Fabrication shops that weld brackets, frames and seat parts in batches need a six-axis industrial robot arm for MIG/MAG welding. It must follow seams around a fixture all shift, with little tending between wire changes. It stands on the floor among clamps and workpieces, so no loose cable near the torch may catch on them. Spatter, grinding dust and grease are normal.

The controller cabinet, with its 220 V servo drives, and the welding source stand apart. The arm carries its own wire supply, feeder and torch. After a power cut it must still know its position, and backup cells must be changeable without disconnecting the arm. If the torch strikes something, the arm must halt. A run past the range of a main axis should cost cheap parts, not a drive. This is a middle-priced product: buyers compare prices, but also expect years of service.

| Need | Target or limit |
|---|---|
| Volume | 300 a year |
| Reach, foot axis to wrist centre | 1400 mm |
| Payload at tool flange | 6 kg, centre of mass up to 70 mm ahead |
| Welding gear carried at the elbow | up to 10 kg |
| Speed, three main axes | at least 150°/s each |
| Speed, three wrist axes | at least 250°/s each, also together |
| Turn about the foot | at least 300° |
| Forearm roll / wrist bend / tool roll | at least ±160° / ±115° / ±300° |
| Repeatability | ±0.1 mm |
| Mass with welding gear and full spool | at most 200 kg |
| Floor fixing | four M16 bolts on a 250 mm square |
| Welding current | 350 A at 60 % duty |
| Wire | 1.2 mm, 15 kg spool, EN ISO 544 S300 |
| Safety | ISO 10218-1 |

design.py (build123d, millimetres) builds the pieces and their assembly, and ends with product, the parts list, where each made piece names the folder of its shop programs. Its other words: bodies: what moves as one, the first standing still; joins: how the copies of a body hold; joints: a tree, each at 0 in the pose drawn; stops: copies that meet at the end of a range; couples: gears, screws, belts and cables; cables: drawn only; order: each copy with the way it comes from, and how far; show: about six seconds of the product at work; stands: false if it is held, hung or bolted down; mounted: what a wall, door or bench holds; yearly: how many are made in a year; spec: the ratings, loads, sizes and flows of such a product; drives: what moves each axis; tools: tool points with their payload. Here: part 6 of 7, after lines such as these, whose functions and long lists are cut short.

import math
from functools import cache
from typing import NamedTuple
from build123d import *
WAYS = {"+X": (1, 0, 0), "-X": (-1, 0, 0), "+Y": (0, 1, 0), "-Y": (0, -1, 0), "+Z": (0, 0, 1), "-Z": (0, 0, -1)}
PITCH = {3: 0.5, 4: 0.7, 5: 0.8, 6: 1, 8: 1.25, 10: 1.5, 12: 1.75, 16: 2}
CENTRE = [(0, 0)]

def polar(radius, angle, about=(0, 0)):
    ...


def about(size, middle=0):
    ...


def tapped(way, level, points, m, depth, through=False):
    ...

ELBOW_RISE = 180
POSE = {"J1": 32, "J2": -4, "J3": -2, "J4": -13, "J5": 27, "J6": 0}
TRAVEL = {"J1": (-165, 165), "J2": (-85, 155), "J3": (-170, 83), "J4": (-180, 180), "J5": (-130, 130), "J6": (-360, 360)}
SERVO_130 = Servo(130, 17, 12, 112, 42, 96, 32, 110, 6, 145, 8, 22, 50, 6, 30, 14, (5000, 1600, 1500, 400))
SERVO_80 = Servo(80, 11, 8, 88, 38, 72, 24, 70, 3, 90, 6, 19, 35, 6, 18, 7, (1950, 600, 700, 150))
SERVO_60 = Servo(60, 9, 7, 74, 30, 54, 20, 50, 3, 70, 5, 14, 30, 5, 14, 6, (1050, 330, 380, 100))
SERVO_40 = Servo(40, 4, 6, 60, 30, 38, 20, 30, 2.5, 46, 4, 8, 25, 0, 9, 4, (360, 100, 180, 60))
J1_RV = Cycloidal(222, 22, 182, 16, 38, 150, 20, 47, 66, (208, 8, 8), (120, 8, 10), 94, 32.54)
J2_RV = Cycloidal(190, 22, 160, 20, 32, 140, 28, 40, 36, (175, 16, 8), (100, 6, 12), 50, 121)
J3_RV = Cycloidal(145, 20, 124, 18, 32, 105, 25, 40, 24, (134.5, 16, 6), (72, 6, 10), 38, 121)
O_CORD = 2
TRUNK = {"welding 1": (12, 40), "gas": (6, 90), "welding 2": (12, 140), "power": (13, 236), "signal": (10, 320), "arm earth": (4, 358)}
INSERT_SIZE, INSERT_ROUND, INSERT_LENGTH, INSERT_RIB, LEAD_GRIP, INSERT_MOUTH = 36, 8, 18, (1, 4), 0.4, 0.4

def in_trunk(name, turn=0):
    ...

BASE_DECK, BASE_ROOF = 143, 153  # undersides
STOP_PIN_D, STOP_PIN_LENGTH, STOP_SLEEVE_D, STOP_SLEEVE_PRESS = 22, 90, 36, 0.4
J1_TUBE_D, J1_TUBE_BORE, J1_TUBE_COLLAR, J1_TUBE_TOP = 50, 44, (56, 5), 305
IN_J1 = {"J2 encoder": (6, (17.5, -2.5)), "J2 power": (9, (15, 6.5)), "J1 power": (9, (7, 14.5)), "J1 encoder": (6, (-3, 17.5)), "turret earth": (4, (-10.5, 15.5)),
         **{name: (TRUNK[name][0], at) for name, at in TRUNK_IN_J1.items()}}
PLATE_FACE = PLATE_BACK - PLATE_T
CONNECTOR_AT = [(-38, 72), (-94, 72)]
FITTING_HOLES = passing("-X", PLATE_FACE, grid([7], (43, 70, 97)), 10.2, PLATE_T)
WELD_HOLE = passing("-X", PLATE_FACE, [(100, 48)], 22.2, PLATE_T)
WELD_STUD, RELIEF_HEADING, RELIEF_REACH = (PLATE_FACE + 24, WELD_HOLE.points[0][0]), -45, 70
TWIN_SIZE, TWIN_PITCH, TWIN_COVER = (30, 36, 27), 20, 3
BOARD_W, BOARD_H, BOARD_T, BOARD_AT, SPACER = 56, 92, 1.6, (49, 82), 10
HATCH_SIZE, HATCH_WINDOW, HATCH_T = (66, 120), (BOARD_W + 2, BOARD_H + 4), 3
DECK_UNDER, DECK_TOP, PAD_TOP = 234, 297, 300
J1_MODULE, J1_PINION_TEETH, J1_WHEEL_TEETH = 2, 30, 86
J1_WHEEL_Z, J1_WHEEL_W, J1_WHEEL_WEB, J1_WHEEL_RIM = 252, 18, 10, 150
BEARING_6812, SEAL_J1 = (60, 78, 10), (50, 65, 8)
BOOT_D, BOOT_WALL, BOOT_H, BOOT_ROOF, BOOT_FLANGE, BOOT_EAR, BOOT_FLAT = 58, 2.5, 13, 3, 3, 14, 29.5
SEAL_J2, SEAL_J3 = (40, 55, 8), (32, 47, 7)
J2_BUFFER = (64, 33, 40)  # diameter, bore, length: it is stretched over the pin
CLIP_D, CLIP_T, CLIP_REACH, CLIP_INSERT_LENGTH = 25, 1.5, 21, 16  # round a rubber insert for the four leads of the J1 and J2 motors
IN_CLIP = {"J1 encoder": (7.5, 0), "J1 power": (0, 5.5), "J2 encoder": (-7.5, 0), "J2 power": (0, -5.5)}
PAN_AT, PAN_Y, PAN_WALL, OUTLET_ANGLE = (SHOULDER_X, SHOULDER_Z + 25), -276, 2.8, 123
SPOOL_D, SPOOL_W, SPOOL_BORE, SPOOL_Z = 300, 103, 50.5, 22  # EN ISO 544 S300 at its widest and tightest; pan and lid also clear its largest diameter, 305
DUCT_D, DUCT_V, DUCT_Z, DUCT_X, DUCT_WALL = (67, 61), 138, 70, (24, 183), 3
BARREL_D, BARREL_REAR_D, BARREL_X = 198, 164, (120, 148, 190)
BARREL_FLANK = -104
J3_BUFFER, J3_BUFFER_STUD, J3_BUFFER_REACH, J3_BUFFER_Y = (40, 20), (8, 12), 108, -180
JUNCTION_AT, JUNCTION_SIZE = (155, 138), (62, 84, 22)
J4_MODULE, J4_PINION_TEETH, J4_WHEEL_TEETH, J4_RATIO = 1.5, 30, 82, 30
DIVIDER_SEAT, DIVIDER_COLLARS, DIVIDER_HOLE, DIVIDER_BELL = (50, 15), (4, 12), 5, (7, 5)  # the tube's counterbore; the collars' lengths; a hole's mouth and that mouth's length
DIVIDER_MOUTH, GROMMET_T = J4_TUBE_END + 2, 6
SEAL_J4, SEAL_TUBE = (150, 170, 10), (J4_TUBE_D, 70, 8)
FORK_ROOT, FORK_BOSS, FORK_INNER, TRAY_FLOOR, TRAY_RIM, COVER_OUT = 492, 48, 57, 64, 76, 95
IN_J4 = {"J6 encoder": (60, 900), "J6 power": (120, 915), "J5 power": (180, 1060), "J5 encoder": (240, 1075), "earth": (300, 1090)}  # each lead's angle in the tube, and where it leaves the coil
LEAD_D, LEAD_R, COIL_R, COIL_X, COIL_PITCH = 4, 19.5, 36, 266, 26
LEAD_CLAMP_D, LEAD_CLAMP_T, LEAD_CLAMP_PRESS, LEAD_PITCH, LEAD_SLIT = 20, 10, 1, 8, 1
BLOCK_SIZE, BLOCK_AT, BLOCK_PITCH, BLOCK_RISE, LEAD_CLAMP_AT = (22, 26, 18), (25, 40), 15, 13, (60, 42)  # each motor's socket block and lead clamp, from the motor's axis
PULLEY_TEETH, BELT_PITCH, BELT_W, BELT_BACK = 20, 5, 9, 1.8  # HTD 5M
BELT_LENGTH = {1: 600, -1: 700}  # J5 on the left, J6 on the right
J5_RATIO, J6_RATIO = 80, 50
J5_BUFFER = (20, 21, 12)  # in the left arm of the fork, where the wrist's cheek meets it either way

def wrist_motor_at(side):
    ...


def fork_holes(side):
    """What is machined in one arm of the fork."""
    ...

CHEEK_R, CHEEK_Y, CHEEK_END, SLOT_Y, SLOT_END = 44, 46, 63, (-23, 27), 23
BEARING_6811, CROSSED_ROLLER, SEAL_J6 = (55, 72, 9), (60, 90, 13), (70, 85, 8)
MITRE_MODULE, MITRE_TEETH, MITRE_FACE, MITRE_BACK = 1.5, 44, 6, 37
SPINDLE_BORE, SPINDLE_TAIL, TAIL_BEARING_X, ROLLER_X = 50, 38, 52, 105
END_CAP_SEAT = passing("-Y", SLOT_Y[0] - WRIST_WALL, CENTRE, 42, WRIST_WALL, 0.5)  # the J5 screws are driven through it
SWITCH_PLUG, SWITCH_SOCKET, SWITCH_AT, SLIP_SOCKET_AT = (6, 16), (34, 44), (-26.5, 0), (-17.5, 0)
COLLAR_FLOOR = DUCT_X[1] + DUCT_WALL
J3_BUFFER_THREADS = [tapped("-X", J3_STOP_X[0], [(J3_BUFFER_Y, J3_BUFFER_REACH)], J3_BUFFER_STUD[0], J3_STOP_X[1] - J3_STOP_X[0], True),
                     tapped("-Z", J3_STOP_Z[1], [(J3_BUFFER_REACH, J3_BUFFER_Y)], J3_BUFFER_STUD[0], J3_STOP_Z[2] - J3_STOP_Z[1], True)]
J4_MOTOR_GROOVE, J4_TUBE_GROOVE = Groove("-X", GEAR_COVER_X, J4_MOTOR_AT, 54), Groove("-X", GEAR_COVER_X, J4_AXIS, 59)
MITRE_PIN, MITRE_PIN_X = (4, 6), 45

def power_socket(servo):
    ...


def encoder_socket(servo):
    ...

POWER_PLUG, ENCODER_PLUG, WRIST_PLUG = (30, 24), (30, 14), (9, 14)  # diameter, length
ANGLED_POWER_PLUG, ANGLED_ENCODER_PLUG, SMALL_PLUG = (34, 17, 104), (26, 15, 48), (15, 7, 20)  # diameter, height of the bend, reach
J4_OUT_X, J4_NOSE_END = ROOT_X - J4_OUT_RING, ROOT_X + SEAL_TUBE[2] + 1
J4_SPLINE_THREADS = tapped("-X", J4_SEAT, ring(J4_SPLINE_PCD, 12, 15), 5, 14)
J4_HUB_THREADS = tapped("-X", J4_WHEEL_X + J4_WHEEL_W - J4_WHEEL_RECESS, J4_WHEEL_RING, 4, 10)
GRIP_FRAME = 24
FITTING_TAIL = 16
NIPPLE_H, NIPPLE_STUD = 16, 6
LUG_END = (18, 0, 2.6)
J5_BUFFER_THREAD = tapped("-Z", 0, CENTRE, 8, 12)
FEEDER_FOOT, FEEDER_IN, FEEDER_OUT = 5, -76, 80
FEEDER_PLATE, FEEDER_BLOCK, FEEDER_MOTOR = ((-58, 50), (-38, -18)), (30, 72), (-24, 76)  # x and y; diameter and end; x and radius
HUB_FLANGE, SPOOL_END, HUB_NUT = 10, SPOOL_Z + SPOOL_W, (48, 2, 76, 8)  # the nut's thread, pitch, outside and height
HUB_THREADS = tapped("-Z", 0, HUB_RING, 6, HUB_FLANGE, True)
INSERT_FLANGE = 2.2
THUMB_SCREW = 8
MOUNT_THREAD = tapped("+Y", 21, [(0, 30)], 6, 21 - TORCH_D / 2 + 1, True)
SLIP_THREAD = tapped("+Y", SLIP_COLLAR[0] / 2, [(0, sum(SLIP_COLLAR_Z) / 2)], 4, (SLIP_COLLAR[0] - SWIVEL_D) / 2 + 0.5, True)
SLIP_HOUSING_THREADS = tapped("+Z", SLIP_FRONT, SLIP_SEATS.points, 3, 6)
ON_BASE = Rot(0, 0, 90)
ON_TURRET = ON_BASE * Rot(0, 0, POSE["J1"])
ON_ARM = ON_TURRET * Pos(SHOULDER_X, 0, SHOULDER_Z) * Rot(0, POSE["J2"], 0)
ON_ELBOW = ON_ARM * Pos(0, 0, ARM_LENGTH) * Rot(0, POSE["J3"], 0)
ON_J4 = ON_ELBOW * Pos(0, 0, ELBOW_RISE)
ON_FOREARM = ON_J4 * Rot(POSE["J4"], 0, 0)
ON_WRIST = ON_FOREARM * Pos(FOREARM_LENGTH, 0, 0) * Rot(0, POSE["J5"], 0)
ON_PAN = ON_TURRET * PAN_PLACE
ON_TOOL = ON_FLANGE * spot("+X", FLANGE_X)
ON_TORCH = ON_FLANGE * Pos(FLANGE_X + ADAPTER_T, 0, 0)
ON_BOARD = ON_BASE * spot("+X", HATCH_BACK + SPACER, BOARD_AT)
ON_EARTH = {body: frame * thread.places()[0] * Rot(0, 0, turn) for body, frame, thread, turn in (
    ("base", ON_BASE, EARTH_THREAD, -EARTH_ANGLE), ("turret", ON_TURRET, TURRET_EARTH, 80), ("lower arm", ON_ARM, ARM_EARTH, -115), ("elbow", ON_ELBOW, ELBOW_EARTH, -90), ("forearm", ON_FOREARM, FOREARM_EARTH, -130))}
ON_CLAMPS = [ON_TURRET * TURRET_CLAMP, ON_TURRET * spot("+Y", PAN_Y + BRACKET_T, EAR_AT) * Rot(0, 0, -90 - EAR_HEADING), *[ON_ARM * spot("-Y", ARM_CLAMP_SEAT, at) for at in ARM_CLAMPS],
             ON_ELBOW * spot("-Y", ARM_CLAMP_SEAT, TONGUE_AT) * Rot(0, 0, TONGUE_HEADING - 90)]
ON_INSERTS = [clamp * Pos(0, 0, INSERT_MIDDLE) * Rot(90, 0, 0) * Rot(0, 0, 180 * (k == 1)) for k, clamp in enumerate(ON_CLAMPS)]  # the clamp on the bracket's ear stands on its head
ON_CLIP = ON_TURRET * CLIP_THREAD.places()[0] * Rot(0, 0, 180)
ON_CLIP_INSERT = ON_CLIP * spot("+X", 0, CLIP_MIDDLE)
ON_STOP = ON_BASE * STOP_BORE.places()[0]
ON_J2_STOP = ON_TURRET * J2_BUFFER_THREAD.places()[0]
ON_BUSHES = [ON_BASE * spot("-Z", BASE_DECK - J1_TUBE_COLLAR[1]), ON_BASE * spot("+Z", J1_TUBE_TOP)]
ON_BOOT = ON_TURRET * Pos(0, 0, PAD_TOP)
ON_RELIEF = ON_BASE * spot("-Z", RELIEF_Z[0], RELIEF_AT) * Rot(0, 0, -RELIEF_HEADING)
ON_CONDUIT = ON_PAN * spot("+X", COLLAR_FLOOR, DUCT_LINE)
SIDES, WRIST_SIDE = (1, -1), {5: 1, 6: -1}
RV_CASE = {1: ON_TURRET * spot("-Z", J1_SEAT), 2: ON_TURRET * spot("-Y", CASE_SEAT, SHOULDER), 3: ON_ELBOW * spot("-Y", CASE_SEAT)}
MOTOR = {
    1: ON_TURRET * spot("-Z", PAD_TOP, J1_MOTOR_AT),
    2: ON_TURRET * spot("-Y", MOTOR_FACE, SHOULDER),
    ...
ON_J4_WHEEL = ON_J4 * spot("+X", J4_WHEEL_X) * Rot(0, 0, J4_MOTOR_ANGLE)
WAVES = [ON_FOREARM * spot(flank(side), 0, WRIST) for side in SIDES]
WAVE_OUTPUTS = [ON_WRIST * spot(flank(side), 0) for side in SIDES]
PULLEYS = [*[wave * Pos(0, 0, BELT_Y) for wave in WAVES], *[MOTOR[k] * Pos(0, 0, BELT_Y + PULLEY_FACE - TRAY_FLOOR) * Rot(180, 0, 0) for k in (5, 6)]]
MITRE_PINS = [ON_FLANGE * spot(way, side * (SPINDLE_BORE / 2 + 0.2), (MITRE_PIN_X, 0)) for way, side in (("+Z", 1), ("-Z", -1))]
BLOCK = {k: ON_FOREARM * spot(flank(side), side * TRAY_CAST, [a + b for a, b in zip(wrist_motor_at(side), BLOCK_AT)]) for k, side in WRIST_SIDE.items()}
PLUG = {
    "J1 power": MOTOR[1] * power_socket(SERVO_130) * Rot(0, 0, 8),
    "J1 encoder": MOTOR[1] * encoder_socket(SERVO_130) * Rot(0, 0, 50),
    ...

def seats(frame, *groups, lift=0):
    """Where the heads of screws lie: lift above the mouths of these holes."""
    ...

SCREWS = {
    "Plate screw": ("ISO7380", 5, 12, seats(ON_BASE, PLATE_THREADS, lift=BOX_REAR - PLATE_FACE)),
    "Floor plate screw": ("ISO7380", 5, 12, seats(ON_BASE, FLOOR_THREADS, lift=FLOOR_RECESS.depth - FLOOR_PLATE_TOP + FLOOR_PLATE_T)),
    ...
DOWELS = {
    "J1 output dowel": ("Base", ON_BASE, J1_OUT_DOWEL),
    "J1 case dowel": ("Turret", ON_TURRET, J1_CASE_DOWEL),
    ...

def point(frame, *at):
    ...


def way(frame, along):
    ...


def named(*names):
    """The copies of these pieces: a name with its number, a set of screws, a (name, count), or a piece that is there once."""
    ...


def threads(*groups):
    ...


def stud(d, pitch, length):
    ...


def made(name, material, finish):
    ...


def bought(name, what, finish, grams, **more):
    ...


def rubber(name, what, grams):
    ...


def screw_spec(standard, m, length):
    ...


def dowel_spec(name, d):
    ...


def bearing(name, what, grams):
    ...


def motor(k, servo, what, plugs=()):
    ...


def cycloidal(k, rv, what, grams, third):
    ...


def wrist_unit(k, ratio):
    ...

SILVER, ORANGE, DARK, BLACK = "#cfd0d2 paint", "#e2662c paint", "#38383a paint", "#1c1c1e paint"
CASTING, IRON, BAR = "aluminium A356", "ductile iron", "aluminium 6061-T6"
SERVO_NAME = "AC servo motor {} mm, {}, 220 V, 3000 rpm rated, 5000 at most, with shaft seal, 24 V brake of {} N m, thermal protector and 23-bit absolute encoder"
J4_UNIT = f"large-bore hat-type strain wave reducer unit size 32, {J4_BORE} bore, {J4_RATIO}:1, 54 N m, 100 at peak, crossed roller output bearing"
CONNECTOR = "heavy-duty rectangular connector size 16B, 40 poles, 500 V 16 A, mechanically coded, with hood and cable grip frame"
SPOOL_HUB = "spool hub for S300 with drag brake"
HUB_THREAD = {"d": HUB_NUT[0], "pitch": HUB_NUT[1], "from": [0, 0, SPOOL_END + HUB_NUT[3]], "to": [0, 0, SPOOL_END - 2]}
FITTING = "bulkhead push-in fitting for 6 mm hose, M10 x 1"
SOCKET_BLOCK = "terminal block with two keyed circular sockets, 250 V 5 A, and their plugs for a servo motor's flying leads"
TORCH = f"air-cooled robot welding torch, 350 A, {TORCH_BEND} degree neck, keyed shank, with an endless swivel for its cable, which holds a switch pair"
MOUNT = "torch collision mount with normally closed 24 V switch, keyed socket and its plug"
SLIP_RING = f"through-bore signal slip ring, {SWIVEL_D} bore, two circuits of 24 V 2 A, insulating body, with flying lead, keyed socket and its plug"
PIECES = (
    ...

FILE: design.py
    made("Base", IRON, DARK) | made("Connector plate", "mild steel S235", DARK) | made("Plate gasket", "rubber NBR", "black rubber") | made("Battery board", "FR4", "green plastic")
    | made("Floor plate", "mild steel S235", DARK) | made("Floor gasket", "rubber NBR", "black rubber") | made("Battery hatch", "mild steel S235", DARK) | made("Hatch gasket", "rubber NBR", "black rubber") | made("Stop pin", "mild steel S235", "zinc steel")
    | made("J1 tube", "steel C45", "steel") | made("Turret", IRON, ORANGE) | made("J1 wheel", "alloy steel 42CrMo4", "steel") | made("J1 pinion", "case-hardening steel 16MnCr5", "steel")
    | made("Spool bracket", "mild steel S235", BLACK) | made("Spool pan", "ABS", "#1c1c1e plastic") | made("Spool lid", "ABS", "#1c1c1e plastic") | made("Wire outlet", "ABS", "#1c1c1e plastic")
    | made("Lower arm", CASTING, SILVER) | made("Arm cover", "aluminium 5052-H32", SILVER) | made("Harness clamp", "PA6-GF30", "black plastic") | made("Elbow", CASTING, SILVER) | made("Feeder shelf", "aluminium 5052-H32", SILVER)
    | made("Gear cover", BAR, DARK) | made("J4 tube", BAR, "#38383a anodised") | made("J4 wheel", "alloy steel 42CrMo4", "steel") | made("J4 pinion", "case-hardening steel 16MnCr5", "steel")
    | made("J4 ring", BAR, ORANGE) | made("Forearm", CASTING, SILVER) | made("Lead clamp", "rubber NBR", "black rubber") | made("Cable guide", "PA6", "black plastic") | made("Left cover", CASTING, SILVER) | made("Right cover", CASTING, SILVER)
    | made("Motor plate", "mild steel S235", "zinc steel") | made("Mitre shim", "stainless steel 304", "steel") | made("Pulley", BAR, "aluminium") | made("Wrist housing", CASTING, SILVER) | made("Wrist liner", BAR, "#38383a anodised")
    | made("Wrist ring", BAR, ORANGE) | made("Flange", "alloy steel 42CrMo4", "blackened steel") | made("Torch insulator", "phenolic laminate", "black plastic")
    | made("Relief bracket", "mild steel S235", "zinc steel") | made("J1 boot", "rubber CR", "black rubber") | made("Boot clamp", "mild steel S235", "zinc steel") | made("Harness insert", "rubber CR", "black rubber")
    | made("Clip insert", "rubber CR", "black rubber") | made("J3 stop block", "aluminium 7075-T6", "anodised aluminium") | made("J4 divider", "PA12", "black plastic") | made("J4 grommet", "rubber NBR", "black rubber")
    | made("J2 stop pin", "mild steel S235", "zinc steel")
    | motor(1, SERVO_130, SERVO_NAME.format(130, "2 kW", 12), [("power plug", 150), ("encoder plug", 60)])
    | motor(2, SERVO_130, SERVO_NAME.format(130, "2 kW", 12), [("power plug", 80), ("encoder plug", 40)])
    | motor(3, SERVO_80, SERVO_NAME.format(80, "750 W", 3.2), [("power plug", 10), ("encoder plug", 10)]) | motor(4, SERVO_60, SERVO_NAME.format(60, "400 W", 1.3), [("power plug", 10), ("encoder plug", 10)])
    | motor(5, SERVO_40, SERVO_NAME.format(40, "100 W", 0.35)) | motor(6, SERVO_40, SERVO_NAME.format(40, "100 W", 0.35))
    | {name: spec for k in WRIST_SIDE for part, grams in (("socket block", 16), ("power plug", 4), ("encoder plug", 4)) for name, spec in bought(f"J{k} {part}", SOCKET_BLOCK, "black plastic", grams).items()}
    | cycloidal(1, J1_RV, "hollow cycloidal reducer size 50C, 32.54:1, 490 N m, with main bearings and centre gear", (6000, 8000, 900), "centre gear")
    | cycloidal(2, J2_RV, "cycloidal reducer size 60, 121:1, 600 N m, with main bearings and input gear", (3300, 5600, 450), "input gear")
    | cycloidal(3, J3_RV, "cycloidal reducer size 20E, 121:1, 167 N m, with main bearings and input gear", (1600, 3100, 250), "input gear")
    | bought("J4 circular spline", J4_UNIT, "steel", 1200, threads=threads(J4_SPLINE_THREADS)) | bought("J4 reducer output", J4_UNIT, "steel", 1700) | bought("J4 wave generator", J4_UNIT, "steel", 900, threads=threads(J4_HUB_THREADS))
    | wrist_unit(5, J5_RATIO) | wrist_unit(6, J6_RATIO)
    | bought("Drive mitre gear", "ground mitre gear module 1.5, 44 teeth, flange type", "steel", 220) | bought("Flange mitre gear", "ground mitre gear module 1.5, 44 teeth, 55 bore", "steel", 150)
    | rubber("J5 belt", f"toothed belt HTD {BELT_LENGTH[1]}-5M-{BELT_W}", 20) | rubber("J6 belt", f"toothed belt HTD {BELT_LENGTH[-1]}-5M-{BELT_W}", 24)
    | bearing("J1 bearing", "ball bearing 6812, 60 x 78 x 10", 105) | bearing("Cheek bearing", "sealed ball bearing 6811, 55 x 72 x 9", 83) | bearing("Tail bearing", "sealed ball bearing 6811, 55 x 72 x 9", 83)
    | bearing("J6 bearing", "crossed roller bearing RB6013, 60 x 90 x 13", 300) | bought("J6 circlip", "circlip DIN 471 60 x 2", "blackened steel", 13, material="spring steel", flexible=True) | bought("J6 shim ring", "shim ring 60 x 68 x 0.5", "steel", 3)
    | {name: spec for k, sizes, grams in ((1, SEAL_J1, 14), (2, SEAL_J2, 12), (3, SEAL_J3, 9), (4, SEAL_J4, 55), ("4 tube", SEAL_TUBE, 15), (6, SEAL_J6, 20)) for name, spec in rubber(f"J{k} seal", "shaft seal DIN 3760 A {} x {} x {}".format(*sizes), grams).items()}

    | rubber("Liner seal", f"X-ring 46 x {O_CORD}", 1) | rubber("Wrist end cap", f"sealing end cap {END_CAP_SEAT.d} x {END_CAP_SEAT.depth}", 9)
    | bought("J1 buffer", f"hollow polyurethane spring {STOP_SLEEVE_D} x {STOP_PIN_D} x 48, 90 Shore A", "black rubber", 37)
    | bought("J2 buffer", "hollow polyurethane spring {} x {} x {}, 90 Shore A".format(*J2_BUFFER), "black rubber", 112)
    | bought("J3 buffer", "polyurethane buffer {} x {}, 80 Shore A, on a steel plate with a stud M{} x {}".format(*J3_BUFFER, *J3_BUFFER_STUD), "black rubber", 52, threads=stud(8, PITCH[8], J3_BUFFER_STUD[1]))
    | bought("J5 buffer", "polyurethane buffer {} x {} on a steel bush, tapped M8".format(*J5_BUFFER), "black rubber", 14, threads=threads(J5_BUFFER_THREAD))
    | bought("Tube bush", f"flanged cable protection bush for a {J1_TUBE_BORE} bore", "black plastic", 3, material="PA6") | bought("Lead clip", f"cushioned P-clip DIN 3016, {CLIP_D} mm, for M5", "zinc steel", 12)
    | bought("Belt cap", "snap-in dome plug for a 70 hole", "#1c1c1e plastic", 15, material="PA6")
    | bought("Connector housing", CONNECTOR, BLACK, 220) | bought("Connector hood", CONNECTOR, BLACK, 280)
    | bought("Gas fitting", FITTING, BLACK, 20, threads=stud(10, 1, FITTING_TAIL)) | bought("Spare fitting", f"{FITTING}, with blanking plug", BLACK, 20, threads=stud(10, 1, FITTING_TAIL))
    | bought("Drain fitting", f"{FITTING}, with blanking plug", BLACK, 20, threads=stud(10, 1, FITTING_TAIL)) | bought("Conduit fitting", FITTING, BLACK, 20, threads=stud(10, 1, FITTING_TAIL))
    | bought("Drain nipple", "straight push-in fitting for 6 mm hose, M6", "brass", 8, threads=stud(6, 1, NIPPLE_STUD))
    | bought("Breather", "pressure vent M10 x 1", BLACK, 10, threads=stud(10, 1, FITTING_TAIL))
    | bought("Earth lug", "toothed ring cable lug M5, 4 mm2", "zinc steel", 2) | bought("Welding socket", "insulated panel socket for welding current, 400 A", BLACK, 150)
    | bought("Board spacer", "hexagon spacer M3 x 10, male and female", "brass", 2, threads=stud(3, 0.5, HATCH_T) + threads(tapped("+Z", SPACER, CENTRE, 3, 7)))
    | bought("Junction box", "harness junction box with keyed plug-in terminals, 250 V 16 A, and earth bar", "black plastic", 180)
    | bought("Wire feeder", "four-roll wire feeder, 24 V 80 W disc motor, with gas valve, push-in conduit inlet and insulating foot", BLACK, 4200)
    | bought("Spool spindle", SPOOL_HUB, "zinc steel", 450, threads=threads(HUB_THREADS)) | bought("Spool hub", SPOOL_HUB, "black plastic", 220, threads=[{**HUB_THREAD, "male": True}])
    | bought("Spool nut", "hand nut M{} x {}".format(*HUB_NUT), "black plastic", 25, threads=[{**HUB_THREAD, "male": False, "from": [0, 0, 0], "to": [0, 0, HUB_NUT[3]]}])
    | bought("Lid insert", "flanged, barbed press-in insert M4 for plastic sheet", "brass", 1, threads=threads(tapped("+Z", PAN_WALL, CENTRE, 4, PAN_WALL + INSERT_FLANGE)))
    | bought("Lid pin", "flanged, barbed press-in locating pin for plastic sheet", "brass", 3) | bought("Lid screw", f"captive knurled thumb screw M4 x {THUMB_SCREW}", "zinc steel", 9, threads=stud(4, PITCH[4], THUMB_SCREW))
    | bought("Wire spool", "welding wire 1.2 mm, 15 kg on spool S300", "copper", 15600)
    | bought("Collision mount", MOUNT, "aluminium", 420, threads=threads(MOUNT_THREAD)) | bought("Switch plug", MOUNT, "black plastic", 3) | bought("Torch", TORCH, "chrome", 750) | bought("Torch swivel", TORCH, "brass", 150)
    | bought("Slip ring housing", SLIP_RING, "black plastic", 45, threads=threads(SLIP_HOUSING_THREADS)) | bought("Slip ring rotor", SLIP_RING, "black plastic", 35, threads=threads(SLIP_THREAD)) | bought("Slip ring plug", SLIP_RING, "black plastic", 3)
    | bought("Twin clamp", "twin cable clamp DIN 3015-3 for 2 x 12, rubber lined, with cover plate", "black plastic", 45)
    | {"Fitting nut": {"bought": "ISO4035 M10x1"}, "Conduit nut": {"bought": "ISO4035 M10x1"}, "Cover pin": {"bought": "ISO2338 5x14"}, "Tool pin": {"bought": "ISO2338 5x14"}, "Mitre pin": {"bought": "ISO2338 {}x{}".format(*MITRE_PIN)}}
    | {"J2 washer": {"bought": "ISO7089 M12"}, "J3 washer": {"bought": "ISO7089 M10"}, "J5 washer": {"bought": "ISO7089 M5"}}
    | {f"{name} O-ring": {"bought": f"ORING {bore}x{O_CORD}"} for name, bore in (("J1 motor", SERVO_130.pilot_d), ("J4 motor", J4_MOTOR_GROOVE.bore), ("J4 tube", J4_TUBE_GROOVE.bore))}
    | {name: dowel_spec(name, round(hole.d)) for name, (host, frame, hole) in DOWELS.items()}
    | {name: screw_spec(standard, m, length) for name, (standard, m, length, places) in SCREWS.items()}
)
PIECES["Flange"]["folder"] = "flange_spindle"


def fixed_motor(k):
    plugs = [f"J{k} power plug", f"J{k} encoder plug"] if k <= 4 else []
    return [f"J{k} motor stator", f"J{k} motor brake", f"J{k} motor encoder", *plugs]


def whole_motor(k):
    return [*fixed_motor(k), f"J{k} motor rotor"]


def socket_block(k):
    return [f"J{k} socket block", f"J{k} power plug", f"J{k} encoder plug"]


def dowels(piece):
    return [name for name, (host, frame, hole) in DOWELS.items() if host == piece]


def earth(body):
    return [f"Earth {part}-{list(ON_EARTH).index(body) + 1}" for part in ("lug", "screw")]


BODIES = {
    "base": named("Base"),
    "turret": named("Turret", "J1 reducer case", "J1 case O-ring", "J1 case screw", "J1 bearing outer", "J1 seal", "J1 grease plug", *fixed_motor(1), "J1 motor O-ring", "J1 motor screw", *earth("turret"),
                    *fixed_motor(2), "J2 motor screw", "J2 seal", "J2 grease plug", "J2 reducer case", "J2 case O-ring", "J2 case screw",
                    *dowels("Turret"), "J2 stop pin", "J2 buffer", "J2 buffer screw", "Lead clip", "Clip insert", "Clip screw", "J1 boot", "Boot clamp", "Boot screw",
                    "Harness clamp-1", "Harness insert-1", "Turret clamp screw", "Harness clamp-2", "Harness insert-2", "Ear clamp screw",
                    "Spool bracket", "Bracket screw", "Spool pan", "Spool lid", ("Lid screw", 2), ("Lid insert", 2), ("Lid pin", 2), "Pan screw", "Wire outlet", "Conduit fitting", "Conduit nut", "Spool spindle", "Hub screw"),
    "lower arm": named("Lower arm", "Arm cover", "Arm cover screw", "Arm drain plug", *dowels("Lower arm"), "J2 reducer carrier", "J2 face O-ring", "J2 output screw", "J3 reducer carrier", "J3 face O-ring", "J3 output screw",
                       ("J2 washer", 6), ("J3 washer", 6), "Harness clamp-3", "Harness insert-3", "Harness clamp-4", "Harness insert-4", "Arm clamp screw", *earth("lower arm")),
    "elbow": named("Elbow", "J3 reducer case", "J3 case O-ring", "J3 case screw", "J3 seal", "J3 grease plug", *fixed_motor(3), "J3 motor screw", "Junction box", "Junction screw",
                   "Feeder shelf", "Shelf screw", "Wire feeder", "Feeder screw", "Gear cover", "Gear cover screw", ("Cover pin", 2), "J4 tube", "J4 tube screw", *fixed_motor(4), "J4 motor screw",
                   "J4 circular spline", "J4 spline screw", "J4 ring", "J4 ring screw", "J4 seal", "J4 tube O-ring", "J4 motor O-ring", "J4 grease plug", "J4 drain plug",
                   *dowels("Elbow"), "J4 divider", "J4 grommet", "J3 stop block", ("J3 buffer", 2), "J3 buffer screw", "Harness clamp-5", "Harness insert-5", "Elbow clamp screw", *earth("elbow")),
    "forearm": named("Forearm", ("Lead clamp", 3), "Cable guide", "Guide screw", "J4 reducer output", "J4 tube seal", "J4 output screw", *dowels("Forearm"), "J5 buffer", "J5 buffer screw",
                     "Left cover", "Right cover", "Left cover screw", "Right cover screw", ("Belt cap", 2), ("Motor plate", 2), *earth("forearm"),
                     *[name for k in (5, 6) for name in (*fixed_motor(k), f"J{k} motor screw", f"J{k} plate screw", f"J{k} belt", f"J{k} reducer case", f"J{k} unit screw", *socket_block(k), f"J{k} block screw")]),
    "wrist": named("Wrist housing", "J5 reducer output", "J5 output screw", ("J5 washer", 6), "J5 output dowel", "Cheek bearing outer", "Wrist liner", "Liner seal", "Wrist end cap", "Wrist grease plug",
                   "Wrist ring", "Wrist ring screw", "J6 seal", "J6 bearing outer", "Tail bearing outer"),
    "flange": named("Flange", "J6 bearing inner", "Tail bearing inner", "J6 circlip", "J6 shim ring", "Flange mitre gear", ("Mitre pin", 2), "Tool pin", "Torch insulator", "Tool screw", "Collision mount", "Mount screw", "Mount dowel", "Torch", "Torch screw",
                    "Slip ring housing", "Slip housing screw", "Switch plug"),
    "swivel": named("Torch swivel", "Slip ring rotor", "Slip ring plug", "Slip ring screw"),
    "J1 input": named("J1 reducer centre gear", "J1 wheel", "J1 wheel screw", "J1 bearing inner"),
    "J1 rotor": named("J1 motor rotor", "J1 pinion", "J1 pinion screw"),
    "J2 rotor": named("J2 motor rotor", "J2 reducer input gear", "J2 input screw"),
    "J3 rotor": named("J3 motor rotor", "J3 reducer input gear", "J3 input screw"),
    "J4 input": named("J4 wave generator", "J4 wheel", "J4 wheel screw"),
    "J4 rotor": named("J4 motor rotor", "J4 pinion", "J4 pinion screw"),
    "J5 input": named("J5 wave generator", "Pulley-1", "Pulley screw-1"),
    "J5 rotor": named("J5 motor rotor", "Pulley-3", "Pulley screw-3"),
    "J6 mitre": named("J6 reducer output", "Drive mitre gear", "Mitre shim", "Mitre screw", "Cheek bearing inner"),
    "J6 input": named("J6 wave generator", "Pulley-2", "Pulley screw-2"),
    "J6 rotor": named("J6 motor rotor", "Pulley-4", "Pulley screw-4"),
    "spool": named("Spool hub", "Wire spool", "Spool nut"),
}


def hinge(name, on, moves, frame, along, **more):
    travel = {"range": [end - POSE[name] for end in TRAVEL[name]]} if name in TRAVEL else {}
    return {"name": name, "type": "hinge", "on": on, "moves": moves, "at": point(frame), "axis": way(frame, along), **travel, **more}


# The controller keeps each axis in its range; two or three degrees beyond it J1, J2, J3 and J5 meet a buffer
JOINTS = [
    hinge("J1", "base", "turret", RV_CASE[1], "-Z"),
    hinge("J2", "turret", "lower arm", RV_CASE[2], "-Z"),
    hinge("J3", "lower arm", "elbow", RV_CASE[3], "-Z"),
    hinge("J4", "elbow", "forearm", ON_J4 * Pos(J4_OUT_X, 0, 0), "+X"),
    hinge("J5", "forearm", "wrist", ON_WRIST, "+Y"),
    hinge("J6", "wrist", "flange", ON_WRIST * Pos(ROLLER_X, 0, 0), "+X"),
    hinge("J1 input", "turret", "J1 input", ON_TURRET * Pos(0, 0, J1_WHEEL_Z), "+Z"),
    hinge("J1 rotor", "turret", "J1 rotor", MOTOR[1], "-Z"),
    hinge("J2 rotor", "turret", "J2 rotor", MOTOR[2], "-Z"),
    hinge("J3 rotor", "elbow", "J3 rotor", MOTOR[3], "-Z"),
    hinge("J4 input", "elbow", "J4 input", ON_J4_WHEEL, "+Z"),
    hinge("J4 rotor", "elbow", "J4 rotor", MOTOR[4], "+Z"),
    hinge("J5 input", "forearm", "J5 input", PULLEYS[0], "+Z"),
    hinge("J5 rotor", "forearm", "J5 rotor", MOTOR[5], "+Z"),
    hinge("J6 mitre", "wrist", "J6 mitre", WAVE_OUTPUTS[1] * Pos(0, 0, MITRE_BACK), "-Z"),
    hinge("J6 input", "forearm", "J6 input", PULLEYS[1], "-Z"),
    hinge("J6 rotor", "forearm", "J6 rotor", MOTOR[6], "-Z"),
    hinge("spool", "turret", "spool", ON_PAN * Pos(0, 0, SPOOL_Z), "+Z", holds_by=named("Spool spindle", "Spool hub")),
    hinge("swivel", "flange", "swivel", ON_TORCH, "+X", holds_by=named("Torch", "Torch swivel")),
]
BUFFERS = {"J1": ("Turret", (-167.2, 167.2)), "J2": ("Lower arm", (-87.3, 157.1)), "J3": ("Lower arm", (-172.3, 85.9)), "J5": ("Wrist housing", (-133.2, 133.2))}  # what meets each, and where
STOPS = [{"joint": name, "at": at - POSE[name], "between": named(f"{name} buffer-{1 + k * (name == 'J3')}", piece)} for name, (piece, ends) in BUFFERS.items() for k, at in enumerate(ends)]


def couple(follows, drive, between, **how):
    return {"follows": follows, "drive": drive, "between": named(*between), **how}


COUPLES = [
    # At J1 and J3 the motor and the reducer's case travel with the moving link, so the input turns against the joint
    couple("J1 input", "J1", ("J1 reducer centre gear", "J1 reducer carrier"), ratio=-J1_RV.ratio, unit=True),
    couple("J1 rotor", "J1 input", ("J1 pinion", "J1 wheel"), ratio=-J1_WHEEL_TEETH / J1_PINION_TEETH),
    couple("J2 rotor", "J2", ("J2 reducer input gear", "J2 reducer carrier"), ratio=J2_RV.ratio, unit=True),
    couple("J3 rotor", "J3", ("J3 reducer input gear", "J3 reducer carrier"), ratio=-J3_RV.ratio, unit=True),
    couple("J4 input", "J4", ("J4 wave generator", "J4 reducer output"), ratio=-J4_RATIO, unit=True),
    couple("J4 rotor", "J4 input", ("J4 pinion", "J4 wheel"), ratio=-J4_WHEEL_TEETH / J4_PINION_TEETH),
    couple("J5 input", "J5", ("J5 wave generator", "J5 reducer output"), ratio=-J5_RATIO, unit=True),
    couple("J5 rotor", "J5 input", ("Pulley-3", "Pulley-1"), belt="J5 belt-1"),
    couple("J6 mitre", "J6", ("Drive mitre gear", "Flange mitre gear"), ratio=1),
    couple("J6 input", "J6 mitre", ("J6 wave generator", "J6 reducer output"), ratio=-J6_RATIO, unit=True),
    couple("J6 rotor", "J6 input", ("Pulley-4", "Pulley-2"), belt="J6 belt-1"),
]

# Rated and peak torque in N m, the lesser of the reducer's and of the motor's through its gearing, and speed in degrees a second.
# The motors give 6.4, 6.4, 2.4, 1.27, 0.32 and 0.32 N m, and three times that at peak; the cycloidal reducers pass 0.85 of it, the strain wave units with their gears or belts 0.7.
# J4 has 3.4 N m at its generator, of which the unit and its seals take up to 1.4 in drag: the rest gives 42 N m, and at full speed 18, against 15 for the weight of wrist and payload.
RATINGS = {1: (490, 1225, 175), 2: (600, 1500, 175), 3: (167, 412, 185), 4: (36, 100, 330), 5: (18, 54, 360), 6: (11, 33, 600)}
DRIVES = [{"joint": f"J{k}", "by": named(f"J{k} motor stator", f"J{k} motor rotor"), "rated": rated, "peak": peak, "speed": speed, "brake": True, **({"with": "J5"} if k == 6 else {})} for k, (rated, peak, speed) in RATINGS.items()]

PRESSED = [
    ("J1 tube", "Base"), ("J1 buffer", "Stop pin"), ("J2 buffer", "J2 stop pin"), ("J1 bearing inner", "J1 reducer centre gear"), ("J1 seal", "Turret"), ("J2 seal", "Turret"), ("J3 seal", "Elbow"), ("J4 seal", "J4 ring"), ("J4 tube seal", "J4 reducer output"), ("J6 seal", "Wrist ring"),
    ("Tool pin", "Flange"), ("Cheek bearing inner", "Drive mitre gear"), ("J6 bearing inner", "Flange"), ("Tail bearing inner", "Flange"), ("Wrist liner", "Wrist housing"), ("Wrist end cap", "Wrist housing"),
    *[(copy, host) for name, host in (("Tube bush", "J1 tube"), ("Cover pin", "Elbow"), ("Mitre pin", "Flange mitre gear"), ("Lid insert", "Spool pan"), ("Lid pin", "Spool pan")) for copy in named((name, 2))],
    ("J4 grommet", "J4 tube"), ("J4 grommet", "J4 divider"),
    *[(copy, "Forearm") for copy in named(("Lead clamp", 3))], *[(name, host) for name, (host, frame, hole) in DOWELS.items()],
]
CLAMPED = [("Clip insert", "Lead clip"), *zip(named(("Harness insert", 5)), named(("Harness clamp", 5)))]
SNAPPED = [("Belt cap-1", "Left cover"), ("Belt cap-2", "Right cover"), ("J6 circlip", "Flange")]


def put(frame, along, travel, *names):
    return {"put": named(*names), "from": way(frame, along), "travel": travel}


def drive_in(*names):
    """A step for each set of screws."""
    return [put(SCREWS[name][3][0], "+Z", SCREWS[name][2] + 12, name) for name in names]


def press_dowels(piece):
    return [put(seats(*DOWELS[name][1:])[0], "+Z", 20, name) for name in dowels(piece)]


def group(name, first, *steps):
    return {"group": name, "steps": [{"put": named(*first)}, *steps]}


def pulley_steps(k):
    return [put(PULLEYS[k - 1], "+Z" if k < 3 else "-Z", 25, f"Pulley-{k}"), put(PULLEYS[k - 1], "+X", 20, f"Pulley screw-{k}")]


def reducer_group(k, *steps):
    parts = [f"J{k} reducer case", f"J{k} reducer carrier", *["J1 reducer centre gear"] * (k == 1)]
    return group(f"J{k} reducer", parts, put(RV_CASE[k], "-Z", 20, f"J{k} case O-ring"), put(RV_CASE[k], "+Z", 10, f"J{k} face O-ring"), *steps)


def clamp_steps(*clamps):
    """Each insert goes on the trunk, and its saddle over it."""
    return [put(ON_CLAMPS[k - 1], "+Z", 40, f"Harness {part}-{k}") for k in clamps for part in ("insert", "clamp")]


def earth_steps(body, travel=30):
    return [put(ON_EARTH[body], "+Z", travel, name) for name in earth(body)]


# Each bearing is pressed on its shaft by its inner ring, and its outer ring then slides into the seat.
ORDER = [
    reducer_group(1, put(ON_TURRET, "+Z", 50, "J1 wheel"), *drive_in("J1 wheel screw"), put(ON_TURRET, "+Z", 20, "J1 bearing outer", "J1 bearing inner")),
    group("turret", ["Turret"], *press_dowels("Turret"), put(ON_TURRET, "-Z", 120, "@J1 reducer"), *drive_in("J1 case screw"), *earth_steps("turret")),
    group("J1 motor", whole_motor(1), put(MOTOR[1], "+Z", 55, "J1 motor O-ring"), put(MOTOR[1], "+Z", 45, "J1 pinion"), *drive_in("J1 pinion screw")),
    reducer_group(2),
    reducer_group(3),
    *[group(f"J{k} motor", whole_motor(k), put(MOTOR[k], "+Z", 55, f"J{k} reducer input gear"), *drive_in(f"J{k} input screw")) for k in (2, 3)],
    group("J4 motor", whole_motor(4), put(ON_ELBOW, "+X", 30, "J4 pinion"), *drive_in("J4 pinion screw")),
    group("stop", ["Stop pin"], put(ON_STOP, "+Z", 55, "J1 buffer")),
    group("J2 stop", ["J2 stop pin"], put(ON_J2_STOP, "+Z", 50, "J2 buffer")),
    group("lower arm", ["Lower arm"], *press_dowels("Lower arm"), *drive_in("Arm drain plug"), *earth_steps("lower arm")),
    group("wrist ring", ["Wrist ring"], put(ON_WRIST, "+X", 15, "J6 seal")),
    group("drive gear", ["Drive mitre gear"], put(WAVES[1], "+Z", 15, "Cheek bearing outer", "Cheek bearing inner")),
    group("spindle", ["Flange"], put(ON_WRIST, "+X", 15, "Tool pin"), put(ON_WRIST, "-X", 110, "@wrist ring"), put(ON_WRIST, "-X", 90, "J6 bearing outer", "J6 bearing inner"), put(ON_WRIST, "-X", 80, "J6 shim ring"), put(ON_WRIST, "-X", 80, "J6 circlip"),
          put(ON_WRIST, "-X", 30, "Tail bearing outer", "Tail bearing inner"), put(ON_WRIST, "-X", 25, "Flange mitre gear"), *[put(pin, "+Z", 15, f"Mitre pin-{k + 1}") for k, pin in enumerate(MITRE_PINS)]),
    group("liner", ["Wrist liner"], put(ON_WRIST, "+X", 15, "Liner seal")),
    group("wrist", ["Wrist housing"], put(ON_WRIST, "+X", 100, "@liner"), put(ON_WRIST, "+X", 100, "@spindle"), *drive_in("Wrist ring screw"),
          *[put(seat, "+Z", 15, f"Wrist grease plug-{k + 1}") for k, seat in enumerate(SCREWS["Wrist grease plug"][3])]),
    group("J6 unit", ["J6 reducer case", "J6 reducer output", "J6 wave generator"], put(WAVES[1], "-Z", 10, "Mitre shim"), put(WAVES[1], "-Z", 20, "@drive gear"), *drive_in("Mitre screw"), *pulley_steps(2)),
    group("J5 unit", ["J5 reducer case", "J5 reducer output", "J5 wave generator"], *pulley_steps(1)),
    group("J4 unit", ["J4 circular spline", "J4 reducer output", "J4 wave generator"], put(ON_FOREARM, "+X", 15, "J4 tube seal")),
    *[group(f"J{k} motor", whole_motor(k), put(MOTOR[k], "+Z", 30, f"Motor plate-{k - 4}"), *drive_in(f"J{k} motor screw")) for k in WRIST_SIDE],
    group("forearm", ["Forearm"], *press_dowels("Forearm"), put(ON_FOREARM, "+X", 230, "Cable guide"), *drive_in("Guide screw"), put(ON_FOREARM, "+X", 120, "@wrist"), *press_dowels("Wrist housing"),
          put(WAVES[0], "+Z", 50, "@J5 unit"), put(WAVES[1], "+Z", 110, ("J5 washer", 6)), *drive_in("J5 unit screw", "J5 output screw"), put(WAVES[1], "+Z", 60, "Wrist end cap"), put(WAVES[1], "+Z", 60, "@J6 unit"), *drive_in("J6 unit screw"),
          put(ON_FOREARM, "-Y", 20, "J5 buffer"), *drive_in("J5 buffer screw"),
          # The wrist's five leads are laid in here, from the open root to the trays, and their tails are passed through the J4 unit
          *earth_steps("forearm"), put(ON_FOREARM, "+Y", 30, "Lead clamp-3"), *[step for k in WRIST_SIDE for step in (put(BLOCK[k], "+Z", 30, f"Lead clamp-{k - 4}"), put(BLOCK[k], "+Z", 30, *socket_block(k)), *drive_in(f"J{k} block screw"))],
          *[step for k in WRIST_SIDE for step in (put(MOTOR[k], "+Z", 130, f"@J{k} motor"), put(MOTOR[k], "+Z", 25, f"J{k} belt"), *pulley_steps(k - 2), *drive_in(f"J{k} plate screw"))],
          put(ON_FOREARM, "-X", 20, "@J4 unit"), *drive_in("J4 output screw")),
    group("elbow", ["Elbow"], *press_dowels("Elbow"), put(ON_ELBOW, "+Y", 25, "J3 seal"), put(ON_ELBOW, "-Y", 100, "@J3 reducer"), *drive_in("J3 case screw"), put(ON_ELBOW, "+Y", 100, "@J3 motor"), *drive_in("J3 motor screw", "J3 grease plug"), *earth_steps("elbow"),
          put(ON_ELBOW, "-X", 20, ("Cover pin", 2)), put(ON_ELBOW, "+X", 20, "J4 ring"), *drive_in("J4 ring screw", "J4 grease plug", "J4 drain plug"), put(ON_ELBOW, "+X", 20, "J4 seal"),
          put(ON_ELBOW, "-Y", 20, "J3 stop block"), *drive_in("J3 buffer screw"), *[put(seat, "+Z", 20, f"J3 buffer-{k + 1}") for k, seat in enumerate(seats(ON_ELBOW, *J3_BUFFER_THREADS))]),
    group("connector plate", ["Connector plate"], put(ON_BASE, "-X", 35, "Connector housing-1", "Connector hood-1"), put(ON_BASE, "-X", 35, "Connector housing-2", "Connector hood-2"), put(ON_BASE, "-X", 35, "Welding socket"), *drive_in("Connector screw"),
          *[step for k, fitting in enumerate(named("Drain fitting", "Gas fitting", "Spare fitting", "Breather")) for step in (put(ON_BASE, "-X", 25, fitting), put(ON_BASE, "+X", 25, f"Fitting nut-{k + 1}"))],
          put(ON_BASE, "+X", 20, "Relief bracket"), *drive_in("Relief screw"), put(ON_RELIEF, "+Z", 20, "Twin clamp"), *drive_in("Twin clamp screw")),
    group("hatch", ["Battery hatch"], put(ON_BASE, "+X", 15, ("Board spacer", 4)), put(ON_BASE, "+X", 25, "Battery board"), *drive_in("Board screw")),
    group("outlet", ["Wire outlet"], put(ON_CONDUIT, "+Z", 90, "Conduit fitting"), put(ON_CONDUIT, "-Z", 60, "Conduit nut")),
    group("clip", ["Lead clip"], put(ON_CLIP, "+X", 20, "Clip insert")),
    # Both plugs of the collision switch are put in on the bench, before the torch goes into the flange
    group("torch", ["Torch insulator"], *press_dowels("Torch insulator"), put(ON_TOOL, "-Z", 20, "Slip ring housing", "Slip ring rotor", "Slip ring plug"), *drive_in("Slip housing screw"),
          put(ON_TOOL, "+Z", 20, "Collision mount", "Switch plug"), *drive_in("Mount screw"), put(ON_TOOL, "+Z", 160, "Torch", "Torch swivel"), *drive_in("Torch screw", "Slip ring screw")),
    {"put": named("Base")}, *press_dowels("Base"),
    put(ON_BASE, "-Z", 305, "J1 tube"), put(ON_BUSHES[0], "+Z", 150, "Tube bush-1"), put(ON_BASE, "-Z", 150, "Drain nipple"), *earth_steps("base", 150),
    put(ON_STOP, "+Z", 50, "@stop"), *drive_in("Stop screw"),
    put(ON_BASE, "+Z", 160, "@turret"), *drive_in("J1 output screw"), put(ON_BASE, "+Z", 25, "J1 seal"), put(ON_BUSHES[1], "+Z", 20, "Tube bush-2"),
    put(ON_TURRET, "+Z", 70, "@J1 motor"), *drive_in("J1 motor screw", "J1 grease plug"),
    put(ON_TURRET, "+Y", 30, "J2 seal"), put(ON_TURRET, "-Y", 100, "@J2 reducer"), *drive_in("J2 case screw"), put(ON_TURRET, "+Y", 100, "@J2 motor"), *drive_in("J2 motor screw", "J2 grease plug"),
    put(ON_J2_STOP, "+Z", 60, "@J2 stop"), put(ON_J2_STOP, "+Z", 110, "J2 buffer screw"),
    put(ON_ARM, "-Y", 30, "@lower arm"), put(ON_ARM, "-Y", 70, ("J2 washer", 6)), *drive_in("J2 output screw"),
    put(ON_ARM, "+Y", 30, "@elbow"), put(ON_ARM, "-Y", 70, ("J3 washer", 6)), *drive_in("J3 output screw"),
    put(ON_ELBOW, "+X", 120, "@forearm"), *drive_in("J4 spline screw"), put(ON_ELBOW, "-X", 30, "J4 wheel"), *drive_in("J4 wheel screw"),
    put(ON_ELBOW, "-X", 40, "Gear cover"), *drive_in("Gear cover screw"), put(ON_ELBOW, "-X", 10, "J4 tube O-ring", "J4 motor O-ring"),
    put(ON_ELBOW, "-X", 150, "J4 tube"), *drive_in("J4 tube screw"), put(ON_ELBOW, "-X", 190, "J4 divider"), put(ON_ELBOW, "-X", 20, "J4 grommet"), put(ON_ELBOW, "+Z", 60, "Feeder shelf"), *drive_in("Shelf screw"),
    put(ON_ELBOW, "-X", 40, "@J4 motor"), *drive_in("J4 motor screw"), put(ON_ELBOW, "-Y", 30, "Junction box"), *drive_in("Junction screw"), put(ON_ELBOW, "+Z", 60, "Wire feeder"), *drive_in("Feeder screw"),
    # The trunk and the turret's leads are pulled in here and plugged; cables have no step of their own
    *[put(ON_BOOT, "+Z", 220, name) for name in ("J1 boot", "Boot clamp", "Boot screw")],
    *clamp_steps(1, 3, 4, 5), *drive_in("Turret clamp screw", "Arm clamp screw", "Elbow clamp screw"), put(ON_CLIP, "+Z", 20, "@clip"), *drive_in("Clip screw"),
    put(ON_ARM, "-Y", 40, "Arm cover"), *drive_in("Arm cover screw"),
    put(ON_FOREARM, "+Y", 30, "Left cover"), put(ON_FOREARM, "-Y", 30, "Right cover"), *drive_in("Left cover screw", "Right cover screw"), put(ON_FOREARM, "+Y", 15, "Belt cap-1"), put(ON_FOREARM, "-Y", 15, "Belt cap-2"),
    put(ON_BASE, "-X", 10, "Plate gasket"), put(ON_BASE, "-X", 100, "@connector plate"), *drive_in("Plate screw"), put(ON_BASE, "-X", 10, "Hatch gasket"), put(ON_BASE, "-X", 40, "@hatch"), *drive_in("Hatch screw"),
    put(ON_BASE, "-Z", 15, "Floor gasket"), put(ON_BASE, "-Z", 15, "Floor plate"), *drive_in("Floor plate screw"),
    # The ear's clamp is closed on the trunk while the spool holder still stands beside the turret, turned toward the driver
    group("spool holder", ["Spool pan"], put(ON_PAN, "-Z", 20, ("Lid insert", 2), ("Lid pin", 2)), put(ON_PAN, (1, 1, 0), 100, "@outlet"), put(ON_PAN, "-Z", 20, "Spool bracket"), *drive_in("Pan screw"),
          put(ON_PAN, "+Z", 120, "Spool spindle", "Spool hub"), *drive_in("Hub screw"), *clamp_steps(2), *drive_in("Ear clamp screw")),
    put(ON_TURRET, "-Y", 40, "@spool holder"), *drive_in("Bracket screw"),
    put(ON_PAN, "+Z", 120, "Wire spool"), put(ON_PAN, "+Z", 20, "Spool nut"), put(ON_PAN, "+Z", 40, "Spool lid"), put(ON_PAN, "+Z", 20, ("Lid screw", 2)),
    put(ON_TOOL, "+Z", 60, "@torch"), *drive_in("Tool screw"),
]

FRAME = {"base": ON_BASE, "turret": ON_TURRET, "lower arm": ON_ARM, "elbow": ON_ELBOW, "forearm": ON_FOREARM, "wrist": ON_WRIST, "flange": ON_TOOL, "swivel": ON_TORCH}
BEND = 3.3  # radius, in cable diameters
TRUNK_BEND = BEND * TRUNK["power"][0]


def stop(body, at, along):
    return [body, point(FRAME[body], *at), way(FRAME[body], tuple(along))]


def bent(radius, body, *corners):
    """A cable's way on one body, its corners rounded."""
    corners = [Vector(corner) for corner in corners]
    legs = [(b - a).normalized() for a, b in zip(corners, corners[1:])]
    stops = [(corners[0], legs[0])]
    for corner, before, after in zip(corners[1:], legs, legs[1:]):
        if (back := radius * math.tan(math.radians(before.get_angle(after)) / 2)) > 0.2:
            stops += [(corner - before * back, before), (corner + after * back, after)]
    return [stop(body, at, along) for at, along in [*stops, (corners[-1], legs[-1])]]


def cable(d, *runs, finish="black rubber"):
    """Each run is a list of stops, or a body and the corners of the cable's way on it; between two runs it hangs free and follows the joint."""
    return {"d": d, "finish": finish, "through": [at for run in runs for at in (run if isinstance(run, list) else bent(BEND * d, *run))]}


def on(body, place, *at):
    """A point of a place, in the body's frame."""
    return (FRAME[body].inverse() * place * Pos(*at)).position


def into_plug(body, name, sizes, lead):
    d, rise, reach = sizes
    return on(body, PLUG[name], reach + lead, 0, rise), on(body, PLUG[name], reach, 0, rise)


def into_lug(body, lead, lift=0):
    x, y, z = LUG_END
    return on(body, ON_EARTH[body], x + lead, y, z + lift), on(body, ON_EARTH[body], *LUG_END)


def from_connector(k, z, across=0):
    y = CONNECTOR_AT[k][0] + across
    return (PLATE_FACE + GRIP_FRAME, y, z), (PLATE_FACE + GRIP_FRAME + 20, y, z)


# The cables are gripped in the base, by the connectors' frames and the twin clamp; from there they sag and rise loose through the tube's two bushes and the boot.
# That is 490 or more to their first clamp on the turret, so they twist 340 degrees a metre at most; all are torsion cables, rated for 360.
def up_j1(name, sag, *start):
    at = IN_J1[name][1]
    return "base", *start, (*at, sag), (*at, BASE_DECK + 14)


def out_of_boot(name, rise):
    """Straight through the boot, to a corner that far above it."""
    at = IN_J1[name][1]
    return (*at, J1_TUBE_TOP - 10), (*at, PAD_TOP + BOOT_H + rise)


def turret_lead(name, start, sag, rise, *corners):
    """Through J1 and the clip on the pedestal."""
    d = IN_J1[name][0]
    before, behind = (on("turret", ON_CLIP_INSERT, *IN_CLIP[name], z) for z in (CLIP_INSERT_LENGTH / 2 + 10, -CLIP_INSERT_LENGTH / 2 - BEND * d))
    return cable(d, up_j1(name, sag, *start), ("turret", *out_of_boot(name, rise), before, behind, *corners))


def in_clamp(name, k, along):
    """Where a cable of the trunk lies, that far past the middle of a clamp."""
    return on(("turret", "turret", "lower arm", "lower arm", "elbow")[k], ON_INSERTS[k], *(in_trunk(name) if name else CENTRE[0]), -along)


def round_bend(name, k, along, toward):
    """A cable's corner where the bundle, that far past a clamp, turns toward a point: it keeps its place in the bundle."""
    corner, at = in_clamp(None, k, along), in_clamp(name, k, along)
    before, after = (corner - in_clamp(None, k, 0)).normalized(), (toward - corner).normalized()
    return at + before * ((corner - at).dot(before + after) / before.dot(before + after))


def over_turret(name):
    """A cable's corners from the J1 tube over the buttress to the bracket's ear."""
    crest, past, ahead = 10, 44, -86
    first = round_bend(name, 0, -16, Vector(0, 0, in_clamp(None, 0, 0).Z + crest))
    between = round_bend(name, 0, past, in_clamp(None, 1, ahead)), round_bend(name, 1, ahead, in_clamp(None, 0, past))
    return *out_of_boot(name, first.Z + crest - PAD_TOP - BOOT_H), first, *between, in_clamp(name, 1, INSERT_LENGTH / 2)


def up_arm(name, start, sag):
    """From the connector plate through J1 to the ear's clamp; from there the J2 loop hangs free."""
    return up_j1(name, sag, *start), bent(TRUNK_BEND, "turret", *over_turret(name))


def trunk(name, start, sag, reach, *end, finish="black rubber"):
    """Up the lower arm, round J3 in the second loop, and out of the elbow's clamp by reach."""
    edge = INSERT_LENGTH / 2
    arm, elbow = ("lower arm", in_clamp(name, 2, -edge), in_clamp(name, 3, edge)), ("elbow", in_clamp(name, 4, -edge), in_clamp(name, 4, reach), *end)
    return cable(TRUNK[name][0], *up_arm(name, start, sag), arm, elbow, finish=finish)


JUNCTION_REAR, JUNCTION_FACE = JUNCTION_AT[0] - JUNCTION_SIZE[0] / 2, BARREL_FLANK - JUNCTION_SIZE[2]


def into_junction(x, z):
    return [(JUNCTION_AT[0] + x, JUNCTION_FACE - y, JUNCTION_AT[1] + z) for y in (20, 0)]


def welding_lead(k, low, sag):
    """One of the two that share the welding current, from the socket's stud through the twin clamp to the feeder's block."""
    across = math.copysign(TWIN_PITCH / 2, -low)
    start = [(WELD_STUD[0], WELD_STUD[1] - across / 2, WELD_HOLE.points[0][1] + low), *[on("base", ON_RELIEF, x, across, TWIN_SIZE[2] / 2) for x in about(TWIN_SIZE[0] + 24)]]
    x, z = FEEDER_BLOCK[1] - 9, ELBOW_RISE + low
    return trunk(f"welding {k}", start, sag, 96, (x, -120, z + 12), (x, 2 - FEEDER_BLOCK[0] / 2, z))


def from_junction(row, z, x, *corners):
    y = BARREL_FLANK - 6 - 10 * row
    return "elbow", (JUNCTION_REAR, y, z), (x, y, z), *corners

def into_j4(name, row, z, *corners):
    """From the junction box through the grommet and the divider's collars, round the coil, and forward beside the guide."""
    first, last = IN_J4[name]
    y, rise = polar(LEAD_R, first)
    x = 98 - 8 * row
    angles = [first + 60 + (last - first - 90) * k / 8 for k in range(9)]
    coil = [stop("forearm", (COIL_X + COIL_PITCH * (a - angles[0]) / 360, *polar(COIL_R, a)), (COIL_PITCH / math.tau, *polar(COIL_R, a + 90))) for a in angles]
    lane = (COIL_X + COIL_PITCH * (last - first) / 360 + 12, *polar(COIL_R, last))
    return (from_junction(row, z, x, (x, y, ELBOW_RISE + rise), (DIVIDER_MOUTH - DIVIDER_BELL[1], y, ELBOW_RISE + rise)), coil, ("forearm", lane, *corners))


def wrist_lead(k, kind, row, z):
    """On through the tray's lead clamp to the back of the socket block."""
    side, way_up = WRIST_SIDE[k], -1 if kind == "power" else 1
    x, middle = fork_holes(side)["clamp"].points[0]
    end = on("forearm", PLUG[f"J{k} {kind}"], 0, 0, -BLOCK_SIZE[0])
    level = middle + way_up * LEAD_PITCH / 2
    return cable(LEAD_D, *into_j4(f"J{k} {kind}", row, z, (x, side * COIL_R, level), (x, end.Y, level), end))


def flying_lead(k, kind):
    """A wrist motor's own lead, along its side and through the plate's notch to its plug in the tray."""
    side, power = WRIST_SIDE[k], kind == "power"
    outlet = on("forearm", MOTOR[k] * (power_socket if power else encoder_socket)(SERVO_40), 0, 0.4 * SERVO_40.socket_d, 0)
    plug = on("forearm", PLUG[f"J{k} {kind}"], 0, 0, WRIST_PLUG[1])
    x, y, z = wrist_motor_at(side)[0] - SERVO_40.frame / 2 - 2.5, plug.Y + side * 5 * power, outlet.Z + 7 * (not power)
    return cable(LEAD_D, ("forearm", (x, outlet.Y, outlet.Z), (x, outlet.Y + side * 20, z), (x, y, z), (x, y, plug.Z), plug))


def earth_lead(*runs):
    return cable(4, *runs, finish="green plastic")


def torch_way(d, end):
    """From the feeder's torch socket through J4, the fork and the wrist."""
    return cable(d, ("elbow", (FEEDER_OUT, 0, ELBOW_RISE), (BARREL_X[0] + 20, 0, ELBOW_RISE)), ("forearm", (FORK_ROOT - 20, 0, 0), (FORK_ROOT, 0, 0)), [stop("wrist", (SLOT_END + 10, 0, 0), WAYS["+X"])], end)


def to_feeder(d, start, finish):
    return cable(d, ("turret", *[on("turret", ON_PAN, u, DUCT_V, DUCT_Z) for u in (start, COLLAR_FLOOR + CONDUIT_LEAD)]), ("elbow", (FEEDER_IN - CONDUIT_LEAD, 0, ELBOW_RISE), (FEEDER_IN, 0, ELBOW_RISE)), finish=finish)


CONDUIT_LEAD = 420  # the conduit is 1400 long, for ends that come 1150 apart: it stands in a bow behind the arm, held in a push-in fitting at each end
DRAIN_TAIL, GAS_TAIL = (Vector(PLATE_FACE + FITTING_TAIL, *at) for at in FITTING_HOLES.points[:2])
BOARD_PLUG = (-20, 0, BOARD_T + 7)
BOARD_LEAD = on("base", ON_BOARD, *BOARD_PLUG)
J2_LEADS = {kind: on("turret", PLUG[f"J2 {kind}"], 0, 0, sizes[1]) for kind, sizes in (("power", POWER_PLUG), ("encoder", ENCODER_PLUG))}
FEEDER_TERMINAL = polar(FEEDER_MOTOR[1], -30, (FEEDER_MOTOR[0], ELBOW_RISE - 4))
SLIP_PLUG_END, SWITCH_PLUG_END = (on(body, PLUG[name], 0, 0, SWITCH_PLUG[1]) for body, name in (("swivel", "slip ring"), ("flange", "switch")))

# The controller and the welding source stand in cabinets of their own: their cables end at the connector plate.
# Coding pins and bushes hold the two connectors' inserts: connector 1 has its pins where connector 2 has its bushes, so that neither takes the other's hood
# Rails: motor bus, 220 V three phase from six servo drives, 16 A a pole (connector 1); 24 V 3 A for the brakes, switched by the safety relay (connector 1);
#   5 V 1 A for the encoders and 24 V 0.1 A for the collision switch (connector 2); 24 V 4 A for the feeder and its gas valve (connector 1);
#   3.6 V from the battery board, which keeps the encoders' turns (connector 2); welding current, 350 A at 60 % duty (welding socket), in two leads of 35 mm2.
# J1, J2: drives 1 and 2, 9 A rated, 27 A peak for 3 s: power leads 4 x 1.5 + 2 x 0.5 mm2 with brake and earth, on two poles a phase; encoder leads of three pairs.
# J3 to J6: drives 3 to 6, 13, 8, 3 and 3 A peak: power trunk and signal trunk to the junction box, and from there one power and brake lead and one encoder lead each.
# Feeder motor and gas valve: welder interface, by the power trunk and the feeder lead.
# Collision switch, closed until the torch strikes: safety input, by the signal trunk, the switch lead to the feeder's torch socket, a pair in the torch cable,
#   that pair's tail to the slip ring's rotor, and the slip ring's own lead through the insulator to the plug on the mount.
# The stop buttons on the cabinet and the pendant, and the collision switch, open the safety relay: it cuts the drives, drops the brakes and ends the arc.
# Protective earth comes by connector 1: each motor has its core, and base, turret, lower arm, elbow and forearm each a lead and a lug of their own.
# The fuses, breaker and safety relay are in the cabinet. The torch cable holds the welding lead, wire liner and gas way, and the hoses are drawn as cables
CABLES = [
    turret_lead("J1 power", from_connector(0, 48, 6), 16, 45, *into_plug("turret", "J1 power", ANGLED_POWER_PLUG, 74)),
    turret_lead("J1 encoder", from_connector(1, 40, 6), 32, 54, (96, 172, 350), *into_plug("turret", "J1 encoder", ANGLED_ENCODER_PLUG, 100)),
    turret_lead("J2 power", from_connector(0, 48, -6), 14, 31, (128, -20, 308), J2_LEADS["power"] - Vector(0, 0, 42), J2_LEADS["power"]),
